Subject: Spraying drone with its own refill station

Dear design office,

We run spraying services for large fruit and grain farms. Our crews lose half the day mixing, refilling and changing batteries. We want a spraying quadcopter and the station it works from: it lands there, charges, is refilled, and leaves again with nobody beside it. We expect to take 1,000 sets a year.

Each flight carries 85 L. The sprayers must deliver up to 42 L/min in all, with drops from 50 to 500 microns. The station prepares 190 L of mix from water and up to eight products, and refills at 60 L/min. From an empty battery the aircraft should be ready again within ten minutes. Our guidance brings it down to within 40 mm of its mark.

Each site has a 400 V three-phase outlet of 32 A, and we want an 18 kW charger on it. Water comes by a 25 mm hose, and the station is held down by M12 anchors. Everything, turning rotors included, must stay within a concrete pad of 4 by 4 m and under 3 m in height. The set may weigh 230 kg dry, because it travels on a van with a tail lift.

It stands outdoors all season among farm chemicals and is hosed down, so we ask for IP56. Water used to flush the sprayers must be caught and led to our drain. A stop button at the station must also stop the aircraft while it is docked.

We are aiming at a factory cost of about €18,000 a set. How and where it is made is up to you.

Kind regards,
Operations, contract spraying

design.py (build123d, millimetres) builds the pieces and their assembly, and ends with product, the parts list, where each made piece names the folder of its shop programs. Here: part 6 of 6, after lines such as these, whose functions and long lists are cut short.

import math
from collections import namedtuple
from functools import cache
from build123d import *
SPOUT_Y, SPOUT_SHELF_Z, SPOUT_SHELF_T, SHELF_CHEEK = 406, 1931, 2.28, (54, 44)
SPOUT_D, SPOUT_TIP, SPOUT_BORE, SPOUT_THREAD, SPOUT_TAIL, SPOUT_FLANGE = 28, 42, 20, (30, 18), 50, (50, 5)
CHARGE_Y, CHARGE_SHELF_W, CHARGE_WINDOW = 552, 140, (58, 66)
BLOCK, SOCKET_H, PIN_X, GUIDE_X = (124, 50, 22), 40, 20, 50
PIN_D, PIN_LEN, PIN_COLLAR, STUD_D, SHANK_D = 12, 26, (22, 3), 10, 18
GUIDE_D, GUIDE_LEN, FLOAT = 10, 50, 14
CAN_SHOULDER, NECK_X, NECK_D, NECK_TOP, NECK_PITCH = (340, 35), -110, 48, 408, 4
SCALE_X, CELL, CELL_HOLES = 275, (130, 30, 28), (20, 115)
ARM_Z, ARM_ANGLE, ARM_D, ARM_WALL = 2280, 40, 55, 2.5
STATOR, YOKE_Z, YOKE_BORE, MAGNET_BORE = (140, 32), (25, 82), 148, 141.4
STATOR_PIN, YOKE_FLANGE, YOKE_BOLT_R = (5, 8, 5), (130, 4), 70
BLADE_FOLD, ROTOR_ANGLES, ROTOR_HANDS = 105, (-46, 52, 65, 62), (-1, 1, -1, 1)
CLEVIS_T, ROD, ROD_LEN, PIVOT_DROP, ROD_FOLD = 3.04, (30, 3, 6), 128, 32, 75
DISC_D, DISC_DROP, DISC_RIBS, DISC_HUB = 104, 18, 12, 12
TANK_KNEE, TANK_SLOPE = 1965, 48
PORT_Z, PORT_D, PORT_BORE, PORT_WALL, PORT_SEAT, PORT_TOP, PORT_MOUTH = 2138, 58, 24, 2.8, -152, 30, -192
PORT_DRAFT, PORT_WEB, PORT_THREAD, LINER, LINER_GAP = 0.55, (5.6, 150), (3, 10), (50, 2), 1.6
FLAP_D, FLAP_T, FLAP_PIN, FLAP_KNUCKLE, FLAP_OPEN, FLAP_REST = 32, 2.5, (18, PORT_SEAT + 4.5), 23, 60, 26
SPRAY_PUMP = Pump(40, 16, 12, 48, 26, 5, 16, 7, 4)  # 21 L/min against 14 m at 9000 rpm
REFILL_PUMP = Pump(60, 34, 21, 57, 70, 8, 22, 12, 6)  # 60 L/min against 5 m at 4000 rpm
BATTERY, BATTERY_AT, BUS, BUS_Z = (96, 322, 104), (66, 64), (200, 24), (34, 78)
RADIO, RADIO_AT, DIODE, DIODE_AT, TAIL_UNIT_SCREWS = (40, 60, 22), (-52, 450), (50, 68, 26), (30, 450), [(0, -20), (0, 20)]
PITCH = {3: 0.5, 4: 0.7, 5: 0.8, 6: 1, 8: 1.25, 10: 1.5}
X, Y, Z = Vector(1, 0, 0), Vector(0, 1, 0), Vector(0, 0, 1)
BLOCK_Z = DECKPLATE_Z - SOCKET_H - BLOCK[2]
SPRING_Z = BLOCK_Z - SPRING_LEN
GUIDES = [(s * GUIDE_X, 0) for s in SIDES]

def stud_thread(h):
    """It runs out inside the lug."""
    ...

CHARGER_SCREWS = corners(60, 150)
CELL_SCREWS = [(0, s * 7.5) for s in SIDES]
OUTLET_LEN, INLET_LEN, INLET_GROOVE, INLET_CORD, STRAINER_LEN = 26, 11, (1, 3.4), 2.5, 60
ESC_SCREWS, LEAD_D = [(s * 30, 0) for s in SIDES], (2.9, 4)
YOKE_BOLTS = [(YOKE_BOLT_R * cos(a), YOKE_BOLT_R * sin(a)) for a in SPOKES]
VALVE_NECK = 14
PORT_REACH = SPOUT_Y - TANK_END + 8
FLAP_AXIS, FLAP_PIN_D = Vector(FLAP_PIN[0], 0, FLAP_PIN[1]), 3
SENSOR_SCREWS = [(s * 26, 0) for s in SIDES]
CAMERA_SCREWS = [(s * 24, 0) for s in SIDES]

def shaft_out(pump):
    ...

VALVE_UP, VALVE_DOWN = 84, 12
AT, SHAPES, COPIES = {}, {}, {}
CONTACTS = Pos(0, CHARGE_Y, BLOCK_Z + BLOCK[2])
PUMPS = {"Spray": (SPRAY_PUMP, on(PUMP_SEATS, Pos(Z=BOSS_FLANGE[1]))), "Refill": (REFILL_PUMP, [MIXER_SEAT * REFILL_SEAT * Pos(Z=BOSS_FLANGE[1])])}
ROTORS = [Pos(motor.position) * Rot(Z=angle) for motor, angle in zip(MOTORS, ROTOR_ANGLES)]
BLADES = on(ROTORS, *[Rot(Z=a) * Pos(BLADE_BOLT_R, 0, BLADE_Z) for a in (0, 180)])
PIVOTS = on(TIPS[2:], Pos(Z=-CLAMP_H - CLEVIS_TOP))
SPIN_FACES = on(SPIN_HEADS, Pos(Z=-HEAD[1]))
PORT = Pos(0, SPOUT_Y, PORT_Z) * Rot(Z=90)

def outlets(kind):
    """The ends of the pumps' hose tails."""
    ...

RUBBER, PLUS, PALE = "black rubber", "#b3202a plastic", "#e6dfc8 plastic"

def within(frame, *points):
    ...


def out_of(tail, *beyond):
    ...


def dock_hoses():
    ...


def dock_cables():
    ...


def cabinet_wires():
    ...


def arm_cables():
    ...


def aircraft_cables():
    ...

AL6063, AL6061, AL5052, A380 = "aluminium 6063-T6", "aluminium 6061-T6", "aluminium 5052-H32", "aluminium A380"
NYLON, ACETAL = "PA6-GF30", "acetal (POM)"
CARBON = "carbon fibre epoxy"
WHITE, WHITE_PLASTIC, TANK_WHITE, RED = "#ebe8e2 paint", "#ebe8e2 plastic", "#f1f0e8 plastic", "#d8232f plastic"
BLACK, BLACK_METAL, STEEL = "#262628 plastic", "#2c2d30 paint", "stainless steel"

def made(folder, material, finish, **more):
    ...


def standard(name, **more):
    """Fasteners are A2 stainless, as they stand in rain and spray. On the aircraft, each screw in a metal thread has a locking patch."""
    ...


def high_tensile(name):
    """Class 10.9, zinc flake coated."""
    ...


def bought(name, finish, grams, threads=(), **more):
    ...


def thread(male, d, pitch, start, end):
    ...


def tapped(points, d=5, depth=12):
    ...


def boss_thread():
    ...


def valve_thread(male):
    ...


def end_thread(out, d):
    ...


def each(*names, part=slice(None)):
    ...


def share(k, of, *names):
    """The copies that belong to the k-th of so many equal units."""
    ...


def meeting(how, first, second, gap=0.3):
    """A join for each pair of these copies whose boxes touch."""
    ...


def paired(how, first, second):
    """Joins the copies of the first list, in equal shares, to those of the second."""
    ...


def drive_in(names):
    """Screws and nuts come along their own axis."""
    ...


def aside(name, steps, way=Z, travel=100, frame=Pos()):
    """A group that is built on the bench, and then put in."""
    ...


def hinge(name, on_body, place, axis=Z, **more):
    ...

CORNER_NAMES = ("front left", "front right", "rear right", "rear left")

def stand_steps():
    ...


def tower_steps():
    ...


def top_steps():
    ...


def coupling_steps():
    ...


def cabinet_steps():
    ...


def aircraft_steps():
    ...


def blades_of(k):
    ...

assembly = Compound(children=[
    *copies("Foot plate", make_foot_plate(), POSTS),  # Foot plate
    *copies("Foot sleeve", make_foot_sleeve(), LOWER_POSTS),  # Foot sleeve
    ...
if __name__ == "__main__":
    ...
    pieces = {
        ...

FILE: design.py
        "Spout ring": standard("ORING 24.4x2.5", material="rubber FKM"),
        "Spout foam": bought("closed-cell foam ring 32 x 42", "black rubber", 1, material="foam"),
        "Spout washer": bought("washer 30.4 x 50 x 3", BLACK, 4, material="PA6"),
        "Spout nut": bought("locknut M30x1.5", BLACK, 8, [thread(False, SPOUT_THREAD[0], 1.5, (0, 0, 0), (0, 0, 7))], material="PA6"),
        "Hose cuff": bought("end of hose 25 x 32 with its ear clamp", PALE, 18, material="rubber NBR"),
        "Charge shelf": made("charge_shelf", AL5052, WHITE),
        "Contact block": made("contact_block", "phenolic laminate", BLACK),
        "Charge pin": made("charge_pin", "copper", "silver", threads=[thread(True, STUD_D, PITCH[STUD_D], *[(0, 0, z) for z in stud_thread(BLOCK[2])])]),
        "Angled lug": bought("angled tube lug 50 mm2, M10", "tin", 32, material="copper"),
        "Lug washer": bought("conical washer DIN 6796 M10, pressed flat", STEEL, 6, material="stainless spring steel 301"),
        "Lug nut": standard("ISO4032 M10"),

        "Pilot contact": bought("sealed five-pole spring-probe head, knurled 12 mm, 4 mm stroke, 24 V 2 A", "brass", 14),
        "Pilot pad": bought("sealed five-pole target for spring probes, knurled 12 mm, 24 V 2 A", "brass", 18),
        "Guide screw": bought("shoulder screw ISO 7379 10 x 50, M8", STEEL, 46, [thread(True, 8, PITCH[8], (0, 0, -GUIDE_LEN), (0, 0, -GUIDE_LEN - 13))], material="stainless steel 304"),
        "Float spring": made("float_spring", "stainless steel 304", STEEL),
        "Guide bush": made("guide_bush", ACETAL, WHITE_PLASTIC),
        "Guide foam": bought("closed-cell foam ring 13.5 x 24", "black rubber", 1, material="foam"),
        "Guide washer": bought("washer 10.5 x 32 x 2", STEEL, 11, material="stainless steel 304"),
        "Cabinet back": made("cabinet_back", "galvanised steel DX51D", "zinc steel"),
        "Cabinet cover": made("cabinet_cover", "PC-ABS V0", WHITE_PLASTIC),
        "Cabinet base": made("cabinet_base", "PC-ABS V0", BLACK),
        "Back screw": standard("TAPPING 4.8x13"),
        "Cabinet screw": standard("TAPPING 4.2x13"),
        "Charger": bought("sealed charger 400 V 3-phase 18 kW, 40 to 60 V out, with output contactor, and isolated CAN port, enable input and 24 V 25 A auxiliary supply, cooled by fans in its back", "zinc steel", 11000, tapped(CHARGER_SCREWS)),
        "Breaker": bought("residual-current breaker with overload trip for DIN rail, 4-pole 400 V 32 A 30 mA", "grey plastic", 520),
        "Contactor": bought("contactor for DIN rail, 4-pole 400 V 63 A, coil 24 V", "grey plastic", 600),
        "Control supply": bought("potted and fused power supply 230 V to 24 V 30 W", BLACK, 140),
        "Supply stud": standard("STUD M4x12"),
        "Supply nut": standard("ISO10511 M4"),
        "Rim seal": bought("closed-cell EPDM foam tape 6 x 2, 1690 long", "black rubber", 4, material="foam"),
        "Seam seal": bought("closed-cell EPDM foam tape 6 x 2, 440 long", "black rubber", 1, material="foam"),
        "Beacon grommet": bought("sealing grommet 4 x 8", "black rubber", 0.3, material="rubber EPDM"),
        "Charger screw": standard("ISO7380 M5x10"),
        "DIN rail": bought("DIN rail TS 35 x 7.5, 46 long", "zinc steel", 15, material="galvanised steel DX51D"),
        "Stay screw": standard("TAPPING 4.8x13"),
        "Frame terminal": bought("toothed ring terminal 6 mm2, M5", "tin", 0.6, material="copper"),
        "Earth stud": standard("STUD M6x16"),
        "Earth terminal": bought("ring terminal 6 mm2, M6", "tin", 0.7, material="copper"),
        "Earth nut": standard("ISO10511 M6"),
        "Display": bought("status display module 5 V 1 W", BLACK, 45),
        "Gland": bought("cable gland M25 with an insert for its cables", BLACK, 22, [thread(True, 25, 1.5, (0, 0, 0), (0, 0, -12))], material="PA6"),
        "Gland nut": bought("locknut M25x1.5", BLACK, 4, [thread(False, 25, 1.5, (0, 0, 0), (0, 0, 6))], material="PA6"),
        "Stop button": bought("latching stop button 22 mm with flat head, 1 NC and 1 NO, 24 V 16 A", RED, 35, [thread(True, 22, 1, (0, 0, 0), (0, 0, -14))]),
        "Button nut": bought("locknut M22x1", BLACK, 3, [thread(False, 22, 1, (0, 0, 0), (0, 0, 6))], material="PA6"),
        "Dock board": made("dock_board", "FR4", "green plastic"),
        "Hub board": made("hub_board", "FR4", "green plastic"),
        "Flight board": made("flight_board", "FR4", "green plastic"),
        "Standoff": standard("STANDOFF M3x10"),
        "Board screw": standard("ISO7045 M3x8"),
        "Mixing tank": made("mixing_tank", "HDPE", TANK_WHITE),
        "Mixer tie": made("mixer_tie", "HDPE", TANK_WHITE),
        "Mixer hand hole": bought("weld-in hand hole 89 with screw lid and gasket", TANK_WHITE, 95, material="HDPE"),
        "Valve socket": bought("spin-weld socket M25x1.5", TANK_WHITE, 7, valve_thread(False), material="HDPE"),
        "Refill socket": bought("spin-weld socket 25 with O-ring groove and strainer", TANK_WHITE, 14, material="HDPE"),
        "Rinse coupling": bought("spin-weld self-closing coupling, 8 bore, on which a suction hose is flushed", BLACK, 45, material="HDPE"),
        "Drain valve": bought("drain valve 20 bore, M25 with O-ring, 24 V 8 W with CAN driver", BLACK, 450, valve_thread(True), material="PP"),
        "Diverter valve": bought("three-way valve 20 bore, M25 with O-ring, 24 V 8 W with CAN driver", BLACK, 420, valve_thread(True), material="PP"),
        "Mixer boss": bought("closed spin-weld boss with stainless M5 insert", TANK_WHITE, 7, boss_thread(), material="HDPE"),
        "Mixer screw": standard("ISO7380 M5x16"),
        "Load cell": bought("digital single-point load cell 50 kg, 24 V, CAN, IP67, with overload stop", "aluminium", 230, tapped(CELL_SCREWS + [(CELL_HOLES[1] - CELL_HOLES[0], y) for _, y in CELL_SCREWS], 6, CELL[2]), material=AL6061),
        "Cell screw": standard("ISO4762 M6x75"),
        "Scale tray": made("scale_tray", AL5052, WHITE),
        "Tray screw": standard("ISO7380 M6x16"),
        "Canister": made("canister", "HDPE", TANK_WHITE, threads=[thread(True, NECK_D, NECK_PITCH, (NECK_X, 0, NECK_TOP), (NECK_X, 0, NECK_TOP - 16))]),
        "Suction cap": made("suction_cap", "PP", BLACK, threads=[thread(False, NECK_D, NECK_PITCH, (0, 0, 0), (0, 0, -16))]),
        "Dosing pump": bought("diaphragm dosing pump 24 V 20 W with check valves and CAN driver", BLACK, 380),
        "Dosing cover": made("dosing_cover", "PP", BLACK),
        "Hose clip": bought("twin hose clip 16 x 34", BLACK, 8, material="PA6"),
        "Deck stud": standard("STUD M4x12"),
        "Deck nut": standard("ISO10511 M4"),
        "Water valve": bought("solenoid valve with flow meter and check valve, 25 bore, 24 V 10 W with CAN driver", BLACK, 750, material="PVC"),
        "Water pipe": made("water_pipe", "PVC", WHITE_PLASTIC),
        "Deck drain": made("deck_drain", AL6063, BLACK_METAL),
        "Mains grommet": bought("sealing grommet 18 x 26", "black rubber", 4, material="rubber EPDM"),
        "Rail bush": bought("barbed cable bush 40 x 36 x 62", BLACK, 18, material="PA6"),
        "Column bush": bought("barbed cable bush 40 x 36 x 6", BLACK, 3, material="PA6"),
        "Hose grommet": bought("sealing grommet 32 x 40", "black rubber", 6, material="rubber EPDM"),
        "Refill volute": made("refill_volute", "PP-GF30", BLACK),
        "Refill seal plate": made("refill_seal_plate", ACETAL, BLACK),
        "Refill impeller": made("refill_impeller", "PP-GF30", BLACK),
        "Refill impeller nut": standard("ISO10511 M6"),
        "Refill motor": bought("brushless pump motor with CAN driver 24 V 250 W", BLACK_METAL, 1050),
        "Refill motor shaft": bought("brushless pump motor with CAN driver 24 V 250 W", STEEL, 33, end_thread(shaft_out(REFILL_PUMP), REFILL_PUMP.nut)),
        "Refill shaft seal": bought("shaft seal for 5 bar, 8 x 22 x 7", "black rubber", 3, material="rubber FKM"),
        "Refill plate ring": standard("ORING 65x2", material="rubber FKM"),
        "Refill inlet ring": standard("ORING 24x2.5", material="rubber FKM"),
        "Refill pump screw": standard("ISO4762 M5x65"),
        "Refill outlet cuff": bought("end of hose 25 x 32 with its ear clamp", PALE, 18, material="rubber NBR"),
        "Spray volute": made("spray_volute", "PP-GF30", BLACK),
        "Spray seal plate": made("spray_seal_plate", ACETAL, BLACK),
        "Spray impeller": made("spray_impeller", "PP-GF30", BLACK),
        "Spray impeller nut": standard("ISO10511 M4"),
        "Spray motor": bought("brushless pump motor with driver 48 V 180 W", BLACK_METAL, 230),
        "Spray motor shaft": bought("brushless pump motor with driver 48 V 180 W", STEEL, 7, end_thread(shaft_out(SPRAY_PUMP), SPRAY_PUMP.nut)),
        "Spray shaft seal": bought("shaft seal for 5 bar, 5 x 16 x 7", "black rubber", 3, material="rubber FKM"),
        "Spray plate ring": standard("ORING 45x2", material="rubber FKM"),
        "Spray inlet ring": standard("ORING 15x2.5", material="rubber FKM"),
        "Spray pump screw": standard("ISO4762 M5x45"),
        "Spray outlet cuff": bought("reducing hose sleeve 16 x 12 with two ear clamps", "black rubber", 14, material="rubber FKM"),
        "Flow meter": bought("electromagnetic flow meter 0.5 to 25 L/min, with a 12 mm tail and a 14 mm collet, CAN, 12 V 1 W", BLACK, 60, material="PP"),
        "Spray socket": bought("spin-weld socket 16 with O-ring groove and strainer", TANK_WHITE, 9, material="HDPE"),
        "Tank boss": bought("closed spin-weld boss with stainless M5 insert", TANK_WHITE, 7, boss_thread(), material="HDPE"),
        "Crossbeam": made("crossbeam", A380, BLACK_METAL),
        "Side beam": made("side_beam", AL6061, BLACK_METAL),
        "Beam sleeve": bought("knurled spacer 8 x 5.3 x 31", STEEL, 8, material="stainless steel 304"),
        "Arm": made("arm", AL6061, BLACK_METAL),
        "Clamp half": made("clamp_half", A380, BLACK_METAL),
        "Drive clamp": made("drive_clamp", A380, BLACK_METAL),
        "Root bolt": high_tensile("ISO4762 M5x80"),
        "Beam bolt": high_tensile("ISO4762 M5x120"),
        "Frame nut": high_tensile("ISO10511 M5"),
        "Plate bolt": standard("ISO4762 M5x50"),
        "Controller cover": made("controller_cover", A380, "#dcdcd8 paint"),
        "Speed controller": bought("potted speed controller 60 V 200 A, 400 A peak, CAN", BLACK_METAL, 380, tapped(ESC_SCREWS, 4, 9), material=AL6061),
        "Controller screw": standard("ISO7380 M4x10"),
        "Lead bush": bought("barbed cable bush 25 x 22 x 13", BLACK, 2, material="PA6"),
        "Keel": made("keel", NYLON, BLACK),
        "Keel shoe": bought("push-in PTFE glide 80 x 36 x 4", BLACK, 24, material="PTFE"),
        "Clamp screw": standard("ISO4762 M5x85"),
        "Keel screw": standard("ISO4762 M5x90"),
        "Phase guard": made("phase_guard", "ASA", BLACK),
        "Guard screw": standard("TAPPING 3.5x19"),
        "Tip cap": made("tip_cap", "PC", RED),
        "Skid": made("skid", NYLON, BLACK),
        "Limiter": bought("flanged compression limiter 8 x 5.3 x 3.4", STEEL, 1.3, material="stainless steel 304"),
        "Skid screw": standard("ISO4762 M5x90"),
        "Strut": made("strut", AL6061, BLACK_METAL),
        "Strut eye": made("strut_eye", ACETAL, BLACK),
        "Tank bracket": made("tank_bracket", NYLON, BLACK),
        "Keel pin": bought("grooved pin ISO 8740 8 x 40", STEEL, 16, material="stainless steel 304"),
        "Strut bolt": standard("ISO4762 M6x50"),
        "Strut nut": standard("ISO10511 M6"),
        "Bracket screw": standard("ISO7380 M5x14"),
        "Bearing cover": made("bearing_cover", AL5052, BLACK_METAL),
        "Motor base": made("motor_base", A380, BLACK_METAL),
        "Bearing outer ring": standard("BEARING 6004"),
        "Bearing inner ring": standard("BEARING 6004"),
        "Bearing spacer": made("bearing_spacer", AL6061, "aluminium"),
        "Shaft spacer": made("shaft_spacer", AL6061, "aluminium"),
        "Retaining ring": made("retaining_ring", AL6061, "aluminium"),
        "Stator": bought("frameless outrunner motor 140 x 32, 60 rpm/V, 48 V 5800 W", "copper", 1780),
        "Stator pin": standard("ISO2338 5x8"),
        "Magnet yoke": bought("frameless outrunner motor 140 x 32, 60 rpm/V, 48 V 5800 W", BLACK_METAL, 800, [thread(False, 4, PITCH[4], (x, y, YOKE_Z[1]), (x, y, YOKE_Z[1] - YOKE_FLANGE[1] - 1)) for x, y in YOKE_BOLTS]),
        "Rotor shaft": made("rotor_shaft", "alloy steel 42CrMo4", "nickel"),
        "Shaft washer": bought("washer 6.4 x 25 x 2", STEEL, 7, material="stainless steel 304"),
        "Shaft screw": standard("ISO7380 M6x16"),
        "Rotor bell": made("rotor_bell", A380, "light grey paint"),
        "Yoke screw": standard("ISO7380 M4x8"),
        "Blade clamp": made("blade_clamp", AL6061, BLACK_METAL),
        "Hub screw": high_tensile("ISO4762 M5x65"),
        "Clockwise blade": made("clockwise_blade", CARBON, "#85878a paint"),
        "Anticlockwise blade": made("anticlockwise_blade", CARBON, "#85878a paint"),
        "Blade bush": bought("PTFE-lined plain bush 12 x 14 x 15", "bronze", 5, material="phosphor bronze"),
        "Friction washer": bought("friction washer 12 x 40 x 1.5", BLACK, 3, material="PTFE"),
        "Blade pin": bought("sleeve nut 12 x 34, M8, class 10.9", "zinc steel", 35, [thread(False, 8, PITCH[8], (0, 0, -34), (0, 0, -17))], material="alloy steel 42CrMo4"),
        "Blade washer": bought("heavy washer DIN 7349 M8", STEEL, 9, material="stainless steel 304"),
        "Blade screw": standard("ISO7380 M8x20"),
        "Rod clevis": made("rod_clevis", AL5052, BLACK_METAL),
        "Clevis screw": standard("ISO7380 M5x14"),
        "Stop pin": bought("spring pin ISO 8752 5 x 40", STEEL, 4, material="stainless spring steel 301"),
        "Spray rod": made("spray_rod", AL6063, BLACK_METAL),
        "Rod bush": bought("barbed cable bush 13 x 11 x 3", BLACK, 0.3, material="PA6"),
        "Pivot washer": bought("nylon washer DIN 9021 M6", BLACK, 0.5, material="PA6"),
        "Pivot bolt": standard("ISO4762 M6x50"),
        "Pivot nut": standard("ISO10511 M6"),
        "Feed bracket": made("feed_bracket", AL5052, BLACK_METAL),
        "Atomizer head": made("atomizer_head", AL6061, BLACK_METAL),
        "Atomizer screw": standard("ISO7380 M4x40"),
        "Atomizer nut": standard("ISO10511 M4"),
        "Feed valve": bought("anti-drip valve 8 bore, opens at 0.1 bar, with collets for 14 and 10 mm", BLACK, 30, [thread(True, VALVE_NECK, 1, (0, 0, 0), (0, 0, -VALVE_DOWN))], material="PP"),
        "Valve nut": bought("locknut M14x1", BLACK, 1, [thread(False, VALVE_NECK, 1, (0, 0, 0), (0, 0, 5))], material="PA6"),
        "Feed pipe": made("feed_pipe", "stainless steel 316", STEEL),
        "Atomizer motor": bought("sealed brushless atomizer motor with driver 48 V 330 W", BLACK_METAL, 175),
        "Atomizer shaft": bought("sealed brushless atomizer motor with driver 48 V 330 W", STEEL, 9, end_thread(DISC_DROP, 4)),
        "Atomizer disc": made("atomizer_disc", ACETAL, BLACK),
        "Disc nut": standard("ISO10511 M4"),
        "Spray tank": made("spray_tank", "HDPE", TANK_WHITE),
        "Tank hand hole": bought("weld-in hand hole 89 with screw lid and gasket", TANK_WHITE, 95, material="HDPE"),
        "Tank hanger": made("tank_hanger", AL5052, WHITE),
        "Hanger boss": bought("closed spin-weld boss, 30 across, with stainless M5 insert", TANK_WHITE, 8, boss_thread(), material="HDPE"),
        "Hanger screw": standard("ISO7380 M5x16"),
        "Level gauge": bought("ultrasonic level gauge in a push-in seal, CAN, 12 V 1 W", BLACK, 45, material="PP"),
        "Breather": bought("spin-weld tank breather valve", BLACK, 15, material="HDPE"),
        "Sump plug": bought("spin-weld drain port with mesh filter and cap", BLACK, 55, material="HDPE"),
        "Level switch": bought("run-dry switch in a push-in seal, 12 V", BLACK, 30, material="PP"),
        "Ground radar": bought("millimetre-wave ground radar 12 V 4 W", BLACK, 190),
        "Refill port": made("refill_port", "HDPE", BLACK, threads=[thread(True, PORT_D, PORT_THREAD[0], (0, 0, PORT_TOP), (0, 0, PORT_TOP - PORT_THREAD[1]))]),
        "Port lid": made("port_lid", "HDPE", BLACK, threads=[thread(False, PORT_D, PORT_THREAD[0], (0, 0, -LINER_GAP), (0, 0, -LINER_GAP - PORT_THREAD[1]))]),
        "Port liner": bought("flat seal 50 x 57.6 x 2", "black rubber", 2, material="rubber FKM"),
        "Refill flap": made("refill_flap", "rubber FKM", "black rubber"),
        "Flap pin": bought("barbed pin 3 x 45", STEEL, 2, material="stainless steel 316"),
        "Flap stop": bought("barbed pin 3 x 55", STEEL, 3, material="stainless steel 316"),
        "Battery tray": made("battery_tray", AL5052, BLACK_METAL),
        "Bay screw": standard("TAPPING 4.2x13"),
        "Hub lid": made("hub_lid", "PC-ABS V0", BLACK),
        "Hub seal": made("hub_seal", "rubber EPDM", "black rubber"),
        "Hub tape": bought("closed-cell EPDM foam tape 6 x 2, 500 long", "black rubber", 1, material="foam"),
        "Hub lid screw": standard("TAPPING 3.5x13"),
        "Battery": bought("sealed lithium battery 48.75 V 20 Ah with air channels, output switch, pre-charge, protection, balancer, fuse, thermistor and CAN", "dark grey plastic", 6700, [thread(False, 8, PITCH[8], (0, -BATTERY[1] / 2, z), (0, 16 - BATTERY[1] / 2, z)) for z in BUS_Z]),
        "Battery screw": standard("ISO4762 M5x100"),
        "Battery nut": standard("CLINCH M5"),
        "Bus bar": made("bus_bar", "copper", "#d9641e paint"),
        "Terminal washer": bought("conical washer DIN 6796 M8, pressed flat", STEEL, 3, material="stainless spring steel 301"),
        "Terminal screw": standard("ISO7380 M8x16"),
        "Terminal cap": bought("push-on insulating cap for an M8 terminal", BLACK, 2, material="LDPE"),
        "Hub fuse": bought("sealed in-line fuse 58 V 40 A with solder pin", BLACK, 9, material="copper"),
        "Fuselage": made("fuselage", "ASA", BLACK),
        "Fuselage screw": standard("TAPPING 4.2x13"),
        "Main switch": bought("sealed key switch 22 mm, 60 V 1 A", BLACK, 35, [thread(True, 22, 1, (0, 0, 0), (0, 0, -14))]),
        "Switch nut": bought("locknut M22x1", BLACK, 3, [thread(False, 22, 1, (0, 0, 0), (0, 0, 6))], material="PA6"),
        "Battery cover": made("battery_cover", "ASA", WHITE_PLASTIC),
        "Rain cap": made("rain_cap", "ASA", WHITE_PLASTIC),
        "Cover screw": standard("TAPPING 3.5x13"),
        "Fan": bought("sealed fan 80 x 32, 48 V 30 W", BLACK, 190),
        "Fan screw": standard("TAPPING 4.2x50"),
        "Radome": made("radome", "ASA", BLACK),
        "Mast cap": made("mast_cap", "ASA", WHITE_PLASTIC),
        "Sensing module": bought("imaging radar with two surround cameras 12 V 18 W", BLACK, 620, tapped(SENSOR_SCREWS, 4)),
        "Sensor screw": standard("ISO7380 M4x12"),
        "Aerial": bought("RTK antenna", BLACK, 85),
        "Aerial screw": standard("ISO7380 M5x12"),
        "Nose plate": made("nose_plate", AL5052, "aluminium"),
        "Flight lid": made("flight_lid", AL6061, BLACK_METAL),
        "Flight gasket": made("flight_gasket", "rubber EPDM", "black rubber"),
        "Lead grommet": bought("push-in sealing grommet 4 x 8 x 10", "black rubber", 0.7, material="TPE"),
        "Coax grommet": bought("push-in sealing grommet 3 x 7 x 10", "black rubber", 0.6, material="TPE"),
        "Vent plug": bought("push-in membrane vent 8 mm, IP69K", BLACK, 1, material="PA6"),
        "Lid screw": standard("ISO7045 M3x12"),
        "Pilot camera": bought("wide-angle camera with two fill lights 12 V 10 W", BLACK, 170, tapped(CAMERA_SCREWS, 4)),
        "Nose cover": made("nose_cover", "ASA", RED),
        "Grille": made("grille", "stainless steel 304", BLACK_METAL),
        "Tail plate": made("tail_plate", AL5052, BLACK_METAL),
        "Radio": bought("sealed 4G and Wi-Fi radio modem with built-in antennas, CAN, 12 V 6 W", BLACK, 90, tapped(TAIL_UNIT_SCREWS, 4)),
        "Charge diode": bought("potted ideal-diode module 80 V 350 A, cooled through its base", BLACK_METAL, 220, tapped(TAIL_UNIT_SCREWS, 4), material=AL6061),
        "Tail unit screw": standard("ISO7380 M4x12"),
        "Tail cover": made("tail_cover", "ASA", WHITE_PLASTIC),
        "Tail screw": standard("TAPPING 4.8x16"),
        "Nose screw": standard("ISO7380 M4x8"),
        "Charge socket": made("charge_socket", "phenolic laminate", BLACK),
        "Charge sleeve": made("charge_sleeve", "copper", "silver", threads=[thread(True, STUD_D, PITCH[STUD_D], *[(0, 0, z) for z in stud_thread(SOCKET_H)])]),
        "Contact band": bought("louvred contact band for a 12 mm pin, 300 A continuous", "silver", 2, material="phosphor bronze", flexible=True),
        "Straight lug": bought("tube lug 50 mm2, M10", "tin", 32, material="copper"),
        "Socket screw": standard("ISO4762 M5x16"),
    }

    names = list(AT)
    bodies = {"dock": [], "charge connector": each("Contact block", "Charge pin", "Angled lug", "Pilot contact", "Guide screw", "Guide washer") + share(0, 2, "Lug washer", "Lug nut"),
              "refill pump": each("Refill impeller", "Refill impeller nut", "Refill motor shaft"), "refill flap": each("Refill flap")}
    # The aircraft flies freely
    # Its arms do not fold; for transport the root clamps are opened
    # Connector and spout also float 2 mm sideways in their foam rings; only the connector's stroke is a joint
    joints = [{"name": "flight", "type": "slide", "on": "dock", "moves": "aircraft", "at": (0, 0, ARM_Z), "axis": Z, "range": [0, 1000], "lifts_off": True, "comes_out": True},
              {"name": "charge connector", "type": "slide", "on": "dock", "moves": "charge connector", "at": CONTACTS.position, "axis": Z, "range": [-FLOAT, 0]},
              hinge("refill pump", "dock", PUMPS["Refill"][1][0]),
              hinge("refill flap", "aircraft", PORT * Pos(FLAP_AXIS), Y, range=[0, FLAP_OPEN], holds_by="load")]
    stops = [{"joint": "flight", "at": 0, "between": ["Keel shoe-1", "Buffer-1"]},
             {"joint": "charge connector", "at": 0, "between": ["Guide washer-1", "Charge shelf-1"]}, {"joint": "charge connector", "at": -FLOAT, "between": ["Contact block-1", "Guide bush-1"]},
             {"joint": "refill flap", "at": 0, "between": ["Refill flap-1", "Refill port-1"]}, {"joint": "refill flap", "at": FLAP_OPEN, "between": ["Refill flap-1", "Flap stop-1"]}]
    drives = [{"joint": "refill pump", "by": ["Refill motor-1", "Refill motor shaft-1"], "rated": 0.59, "peak": 1.2, "speed": 24000}]
    for k, corner in enumerate(CORNER_NAMES):
        rotor = f"{corner} rotor"
        bodies[rotor] = share(k, 4, "Bearing inner ring", "Shaft spacer", "Magnet yoke", "Rotor shaft", "Shaft washer", "Shaft screw", "Rotor bell", "Yoke screw", "Blade clamp", "Hub screw",
                              "Friction washer", "Blade pin", "Blade washer", "Blade screw")
        joints.append(hinge(rotor, "aircraft", ROTORS[k]))
        drives.append({"joint": rotor, "by": share(k, 4, "Stator", "Magnet yoke"), "rated": 27, "peak": 52, "speed": 13500})
        for n, copy in enumerate(blades_of(k)):
            name = f"{corner} blade {n + 1}"
            bodies[name] = [copy, *share(2 * k + n, 8, "Blade bush")]
            joints.append(hinge(name, rotor, BLADES[2 * k + n], range=[-BLADE_FOLD, BLADE_FOLD], holds_by=[share(2 * k + n, 8, "Friction washer")[0], copy]))
    for k, side in enumerate(("right", "left")):
        rod, disc, pump = f"{side} spray rod", f"{side} atomizer", f"{side} spray pump"
        bodies[rod] = share(k, 2, "Spray rod", "Rod bush", "Feed bracket", "Atomizer head", "Atomizer screw", "Atomizer nut", "Feed valve", "Valve nut", "Feed pipe", "Atomizer motor")
        bodies[disc], bodies[pump] = share(k, 2, "Atomizer shaft", "Atomizer disc", "Disc nut"), share(1 - k, 2, "Spray impeller", "Spray impeller nut", "Spray motor shaft")
        joints += [hinge(rod, "aircraft", PIVOTS[k], Y, range=[0, ROD_FOLD], after={"flight": 600}, holds_by=[f"Pivot washer-{2 * k + 1}", f"Spray rod-{k + 1}"]),
                   hinge(disc, rod, SPIN_FACES[k]), hinge(pump, "aircraft", PUMPS["Spray"][1][1 - k])]
        stops += [{"joint": rod, "at": 0, "between": share(k, 2, "Spray rod", "Rod clevis")}, {"joint": rod, "at": ROD_FOLD, "between": share(k, 2, "Spray rod", "Stop pin")}]
        drives += [{"joint": disc, "by": share(k, 2, "Atomizer motor", "Atomizer shaft"), "rated": 0.19, "peak": 0.4, "speed": 96000},
                   {"joint": pump, "by": share(1 - k, 2, "Spray motor", "Spray motor shaft"), "rated": 0.19, "peak": 0.38, "speed": 54000}]
    airborne = each(*names[names.index("Spray volute"):]) + share(1, 2, "Lug washer", "Lug nut") + each("Pilot pad") + each("Standoff", "Board screw", part=slice(4, None)) + each("Hub board", "Flight board")
    taken = {copy for body in bodies.values() for copy in body}
    bodies["aircraft"] = [copy for copy in airborne if copy not in taken]

    lower_frame, upper_posts = each("Lower post"), each("Front post", "Rear right post", "Rear left post")
    rack_rails, deck_rails = each("End rail", "Side rail", part=slice(2)), each("End rail", "Side rail", part=slice(2, None)) + each("Rear deck rail")
    joins = [
        # TIG fillets
        *meeting("weld", each("Foot plate"), each("Lower post", "Foot sleeve")), *meeting("weld", rack_rails, lower_frame), *meeting("weld", each("Scale rail", "Bearer"), rack_rails[:2]),
        *meeting("weld", each("Gusset", part=slice(24)), lower_frame + rack_rails), *meeting("weld", each("Mixer plate"), each("Bearer")), *meeting("weld", deck_rails, upper_posts),
        *meeting("weld", each("Deck", "Cabinet stay", "Coupling column"), deck_rails), *meeting("weld", each("Gusset", part=slice(24, None)), upper_posts + deck_rails + each("Coupling column")),
        ["Weather arm-1", "Side top rail-1", "weld"], *paired("weld", each("Drain elbow"), each("Pipe bracket")), *paired("weld", each("Pipe web"), each("Pipe bracket")),
        *paired("weld", each("Drain pipe"), each("Drain elbow")), *paired("weld", each("Outfall"), each("Drain elbow")),
        *paired("weld", each("Feed bracket"), each("Spray rod")), *paired("weld", each("Deck drain"), each("Deck")),
        # Polyethylene, welded by spinning or with hot gas
        *paired("weld", each("Mixer boss", "Rinse coupling", "Mixer tie", "Mixer hand hole", "Valve socket", "Refill socket"), each("Mixing tank")),
        *paired("weld", each("Tank boss", "Hanger boss", "Spray socket", "Tank hand hole", "Breather", "Sump plug", "Refill port"), each("Spray tank")),
        # Bonded
        *paired("glue", each("Buffer"), each("Crown")), ["Weather sensor-1", "Weather arm-1", "glue"], ["Display-1", "Cabinet cover-1", "glue"], ["Water pipe-1", "Water valve-1", "glue"],
        *paired("glue", each("Tip cap"), each("Arm")), *paired("glue", each("Stator"), each("Motor base")), *paired("glue", each("Blade bush"), [copy for k in range(4) for copy in blades_of(k)]),
        *paired("glue", each("Atomizer motor"), each("Atomizer head")), ["Mast cap-1", "Radome-1", "glue"], ["Grille-1", "Nose cover-1", "glue"],
        *paired("glue", each("Rim seal", "Seam seal"), each("Cabinet back", "Cabinet base")), ["Hub tape-1", "Battery tray-1", "glue"], ["Hub seal-1", "Hub lid-1", "glue"],
        *paired("glue", each("Bearing outer ring"), each("Motor base")), ["Hub fuse-1", "Bus bar-2", "solder"],
        # Plain press fits
        *paired("press", each("Bearing inner ring"), each("Rotor shaft")), *paired("press", each("Stator pin"), each("Motor base")),
        *paired("press", each("Refill shaft seal"), each("Refill seal plate")), *paired("press", each("Spray shaft seal"), each("Spray seal plate")), *paired("press", each("Funnel"), each("Drain pipe")),
        *meeting("press", each("Tube plug"), each("Bearer", "Coupling column")), ["Pilot contact-1", "Contact block-1", "press"], ["Pilot pad-1", "Charge socket-1", "press"],
        *paired("press", each("Charge pin", "Charge sleeve"), each("Contact block", "Charge socket")),
        *paired("press", each("Deck stud"), each("Deck")), *paired("press", each("Standoff"), each("Cabinet back", "Battery tray", "Nose plate")), *paired("press", each("Earth stud", "Supply stud"), each("Cabinet back")),
        *paired("press", each("Battery nut"), each("Battery tray")), *paired("press", each("Flap pin", "Flap stop"), each("Refill port")), *paired("press", each("Keel pin"), each("Keel")),
        *paired("press", each("Keel shoe"), each("Keel")), *paired("press", each("Level gauge", "Level switch"), each("Spray tank")),
        *paired("press", each("Lead grommet", "Coax grommet", "Vent plug"), each("Flight lid")), *paired("press", each("Terminal cap"), each("Terminal washer")),
        *paired("press", each("Stop pin"), each("Rod clevis")), *paired("press", each("Feed pipe"), each("Feed valve")),
        *paired("press", each("Rail sleeve"), each("Front top rail")), *paired("press", each("Stay sleeve"), each("Cabinet stay")), *paired("press", each("Beam sleeve"), each("Side beam")),
        *paired("press", each("Tube sleeve", part=slice(16)), each("Scale rail")), *paired("press", each("Tube sleeve", part=slice(16, None)), each("Coupling column", "Rear top rail")),
        ["Rail bush-1", "Rear deck rail-1", "press"], ["Column bush-1", "Coupling column-1", "press"], *paired("press", each("Lead bush"), each("Arm")),
        *paired("press", each("Rod bush"), each("Spray rod")),
        # Clips and clamps
        *paired("clamp", each("Funnel clip"), each("Funnel")), *paired("clamp", each("Hose clip"), each("Dosing pump")), *paired("clamp", each("Hose cuff"), 2 * each("Diverter valve") + each("Refill spout")),
        *paired("clamp", each("Refill outlet cuff", "Spray outlet cuff"), each("Refill volute", "Spray volute")), *paired("snap", each("Breaker", "Contactor"), each("DIN rail")),
        *paired("clamp", each("Spray outlet cuff"), each("Flow meter")), *paired("rests", each("Canister"), each("Scale tray"))]

    def spinning(turns, spraying=False):
        moves = {f"{corner} rotor": 360 * turns * hand for corner, hand in zip(CORNER_NAMES, ROTOR_HANDS)}
        return moves | {f"{side} {part}": -2160 for side in ("right", "left") for part in ("atomizer", "spray pump") if spraying}

    product = {
        "name": "XAG X series spraying aircraft with charging and mixing dock", "yearly": 1000, "balances": True,
        "pieces": pieces, "bodies": bodies, "joins": joins, "joints": joints, "stops": stops, "drives": drives,
        "springs": [{"copy": f"Float spring-{k + 1}", "from": ["dock", (x, CHARGE_Y, SPRING_Z)], "to": ["charge connector", (x, CHARGE_Y, BLOCK_Z)]} for k, (x, _) in enumerate(GUIDES)],
        "bends": [[band, pin] for band, pin in zip(each("Contact band"), each("Charge pin"))],
        "tools": [{"on": "Spray tank-1", "at": (0, 0, TANK_KNEE), "payload_kg": 85}],
        "carries": [{"on": each("Bearer"), "newtons": 1900}, {"on": each("Scale tray"), "newtons": 2000}, {"on": each("Buffer"), "newtons": 1450}],
        # Rails. Mains, 400 V 3-phase 32 A: mains cable, breaker, contactor, charger. Its earth core ends on the earth stud, from which wires
        # run to the charger and to the tower; the bare splices earth the stand.
        # 24 V 1.25 A: the control supply, fed ahead of the contactor, to the dock board, display and beacon, and through the stop button to the
        # contactor's coil, the bus relay and the charger's enable input. So the dock starts by itself, and stays awake when it is stopped.
        # 24 V 25 A: the charger's auxiliary supply, through the bus relay to three fused buses (24 V and CAN): each row of dosing pumps with its
        # load cells; water valve, refill motor, diverter and drain valve. Each of these units has its own driver and address.
        # 48 V 300 A: charger, charge cables, pins, sleeves, charge diode, bus bars, batteries. The pins are dead until the board closes the
        # charger's output contactor, and the diode keeps the sleeves dead in flight.
        # The pilot contact has five poles: ground; seated, which the hub board loops to ground; halt, which the stop button grounds, so that
        # the aircraft stops its drives and opens its packs; and a CAN pair. Over this the packs govern the charger, and the level gauge ends the refill at 85 L.
        # 48 V 4 x 120 A: batteries, which the main switch turns on through their pre-charge; bus bars; two leads of 16 mm2 in each arm; speed controllers;
        # three phases of 16 mm2 to each stator, with 143 A in hover and 170 A at rated torque. CAN from the hub board; the rotors' angle is found without sensors.
        # 48 V 24 A: plus bar, hub fuse, hub board; from there the fan, and the spray and atomizer motors, each with its own driver. Each pump has a run-dry
        # switch, and its speed is governed by its flow meter.
        # 12 V 4 A and CAN: the hub board's converter, to the flight board (camera and aerials), radio, sensing module, ground radar, level gauge and flow meters.
        # The radio takes missions, commands and the beacon's RTK corrections; the weather sensor reports to the beacon by Wi-Fi.
        "cables": dock_hoses() + dock_cables() + cabinet_wires() + arm_cables() + aircraft_cables(),
        "order": stand_steps() + aside("tower", tower_steps(), Z, 300) + drive_in(share(1, 2, "Splice screw")) + top_steps() + coupling_steps() + cabinet_steps() + aside("aircraft", aircraft_steps(), Z, 700),
        "show": [{"move": {"refill pump": -1080, "refill flap": FLAP_OPEN}, "seconds": 0.8}, {"move": {"refill flap": 0, **spinning(1)}, "seconds": 0.7},
                 {"move": {"flight": 800, **spinning(4)}, "seconds": 1.5, "steady": True}, {"move": spinning(7, True), "seconds": 1.5, "steady": True},
                 {"move": {"flight": 0, **spinning(10)}, "seconds": 1.5}],
        "spec": {"grams": 203000, "volts": 400, "watts": 18000, "ip": 56,
                 "loads": [{"on": "Rotor bell-1", "newtons": 560, "way": Z}, {"in": "Spray volute-1", "bar": 2}],
                 "flows": [{"of": "water", "bar": 1, "in": (0, SPOUT_Y, SPOUT_SHELF_Z - SPOUT_TAIL + 4), "out": (0, SPOUT_Y - PORT_REACH + 4, PORT_Z),
                            "open": {"refill flap": FLAP_OPEN}, "shut": {"refill flap": 0}, "bore": 16},
                           *({"of": "water", "bar": bar, "in": within(PUMPS[kind][1][0], (0, 0, 3 - INLET_LEN))[0], "out": out_of(outlets(kind)[0], -3)[0], "bore": bore}
                             for kind, bar, bore in (("Refill", 0.5, 12), ("Spray", 1.5, 6)))]},
    }
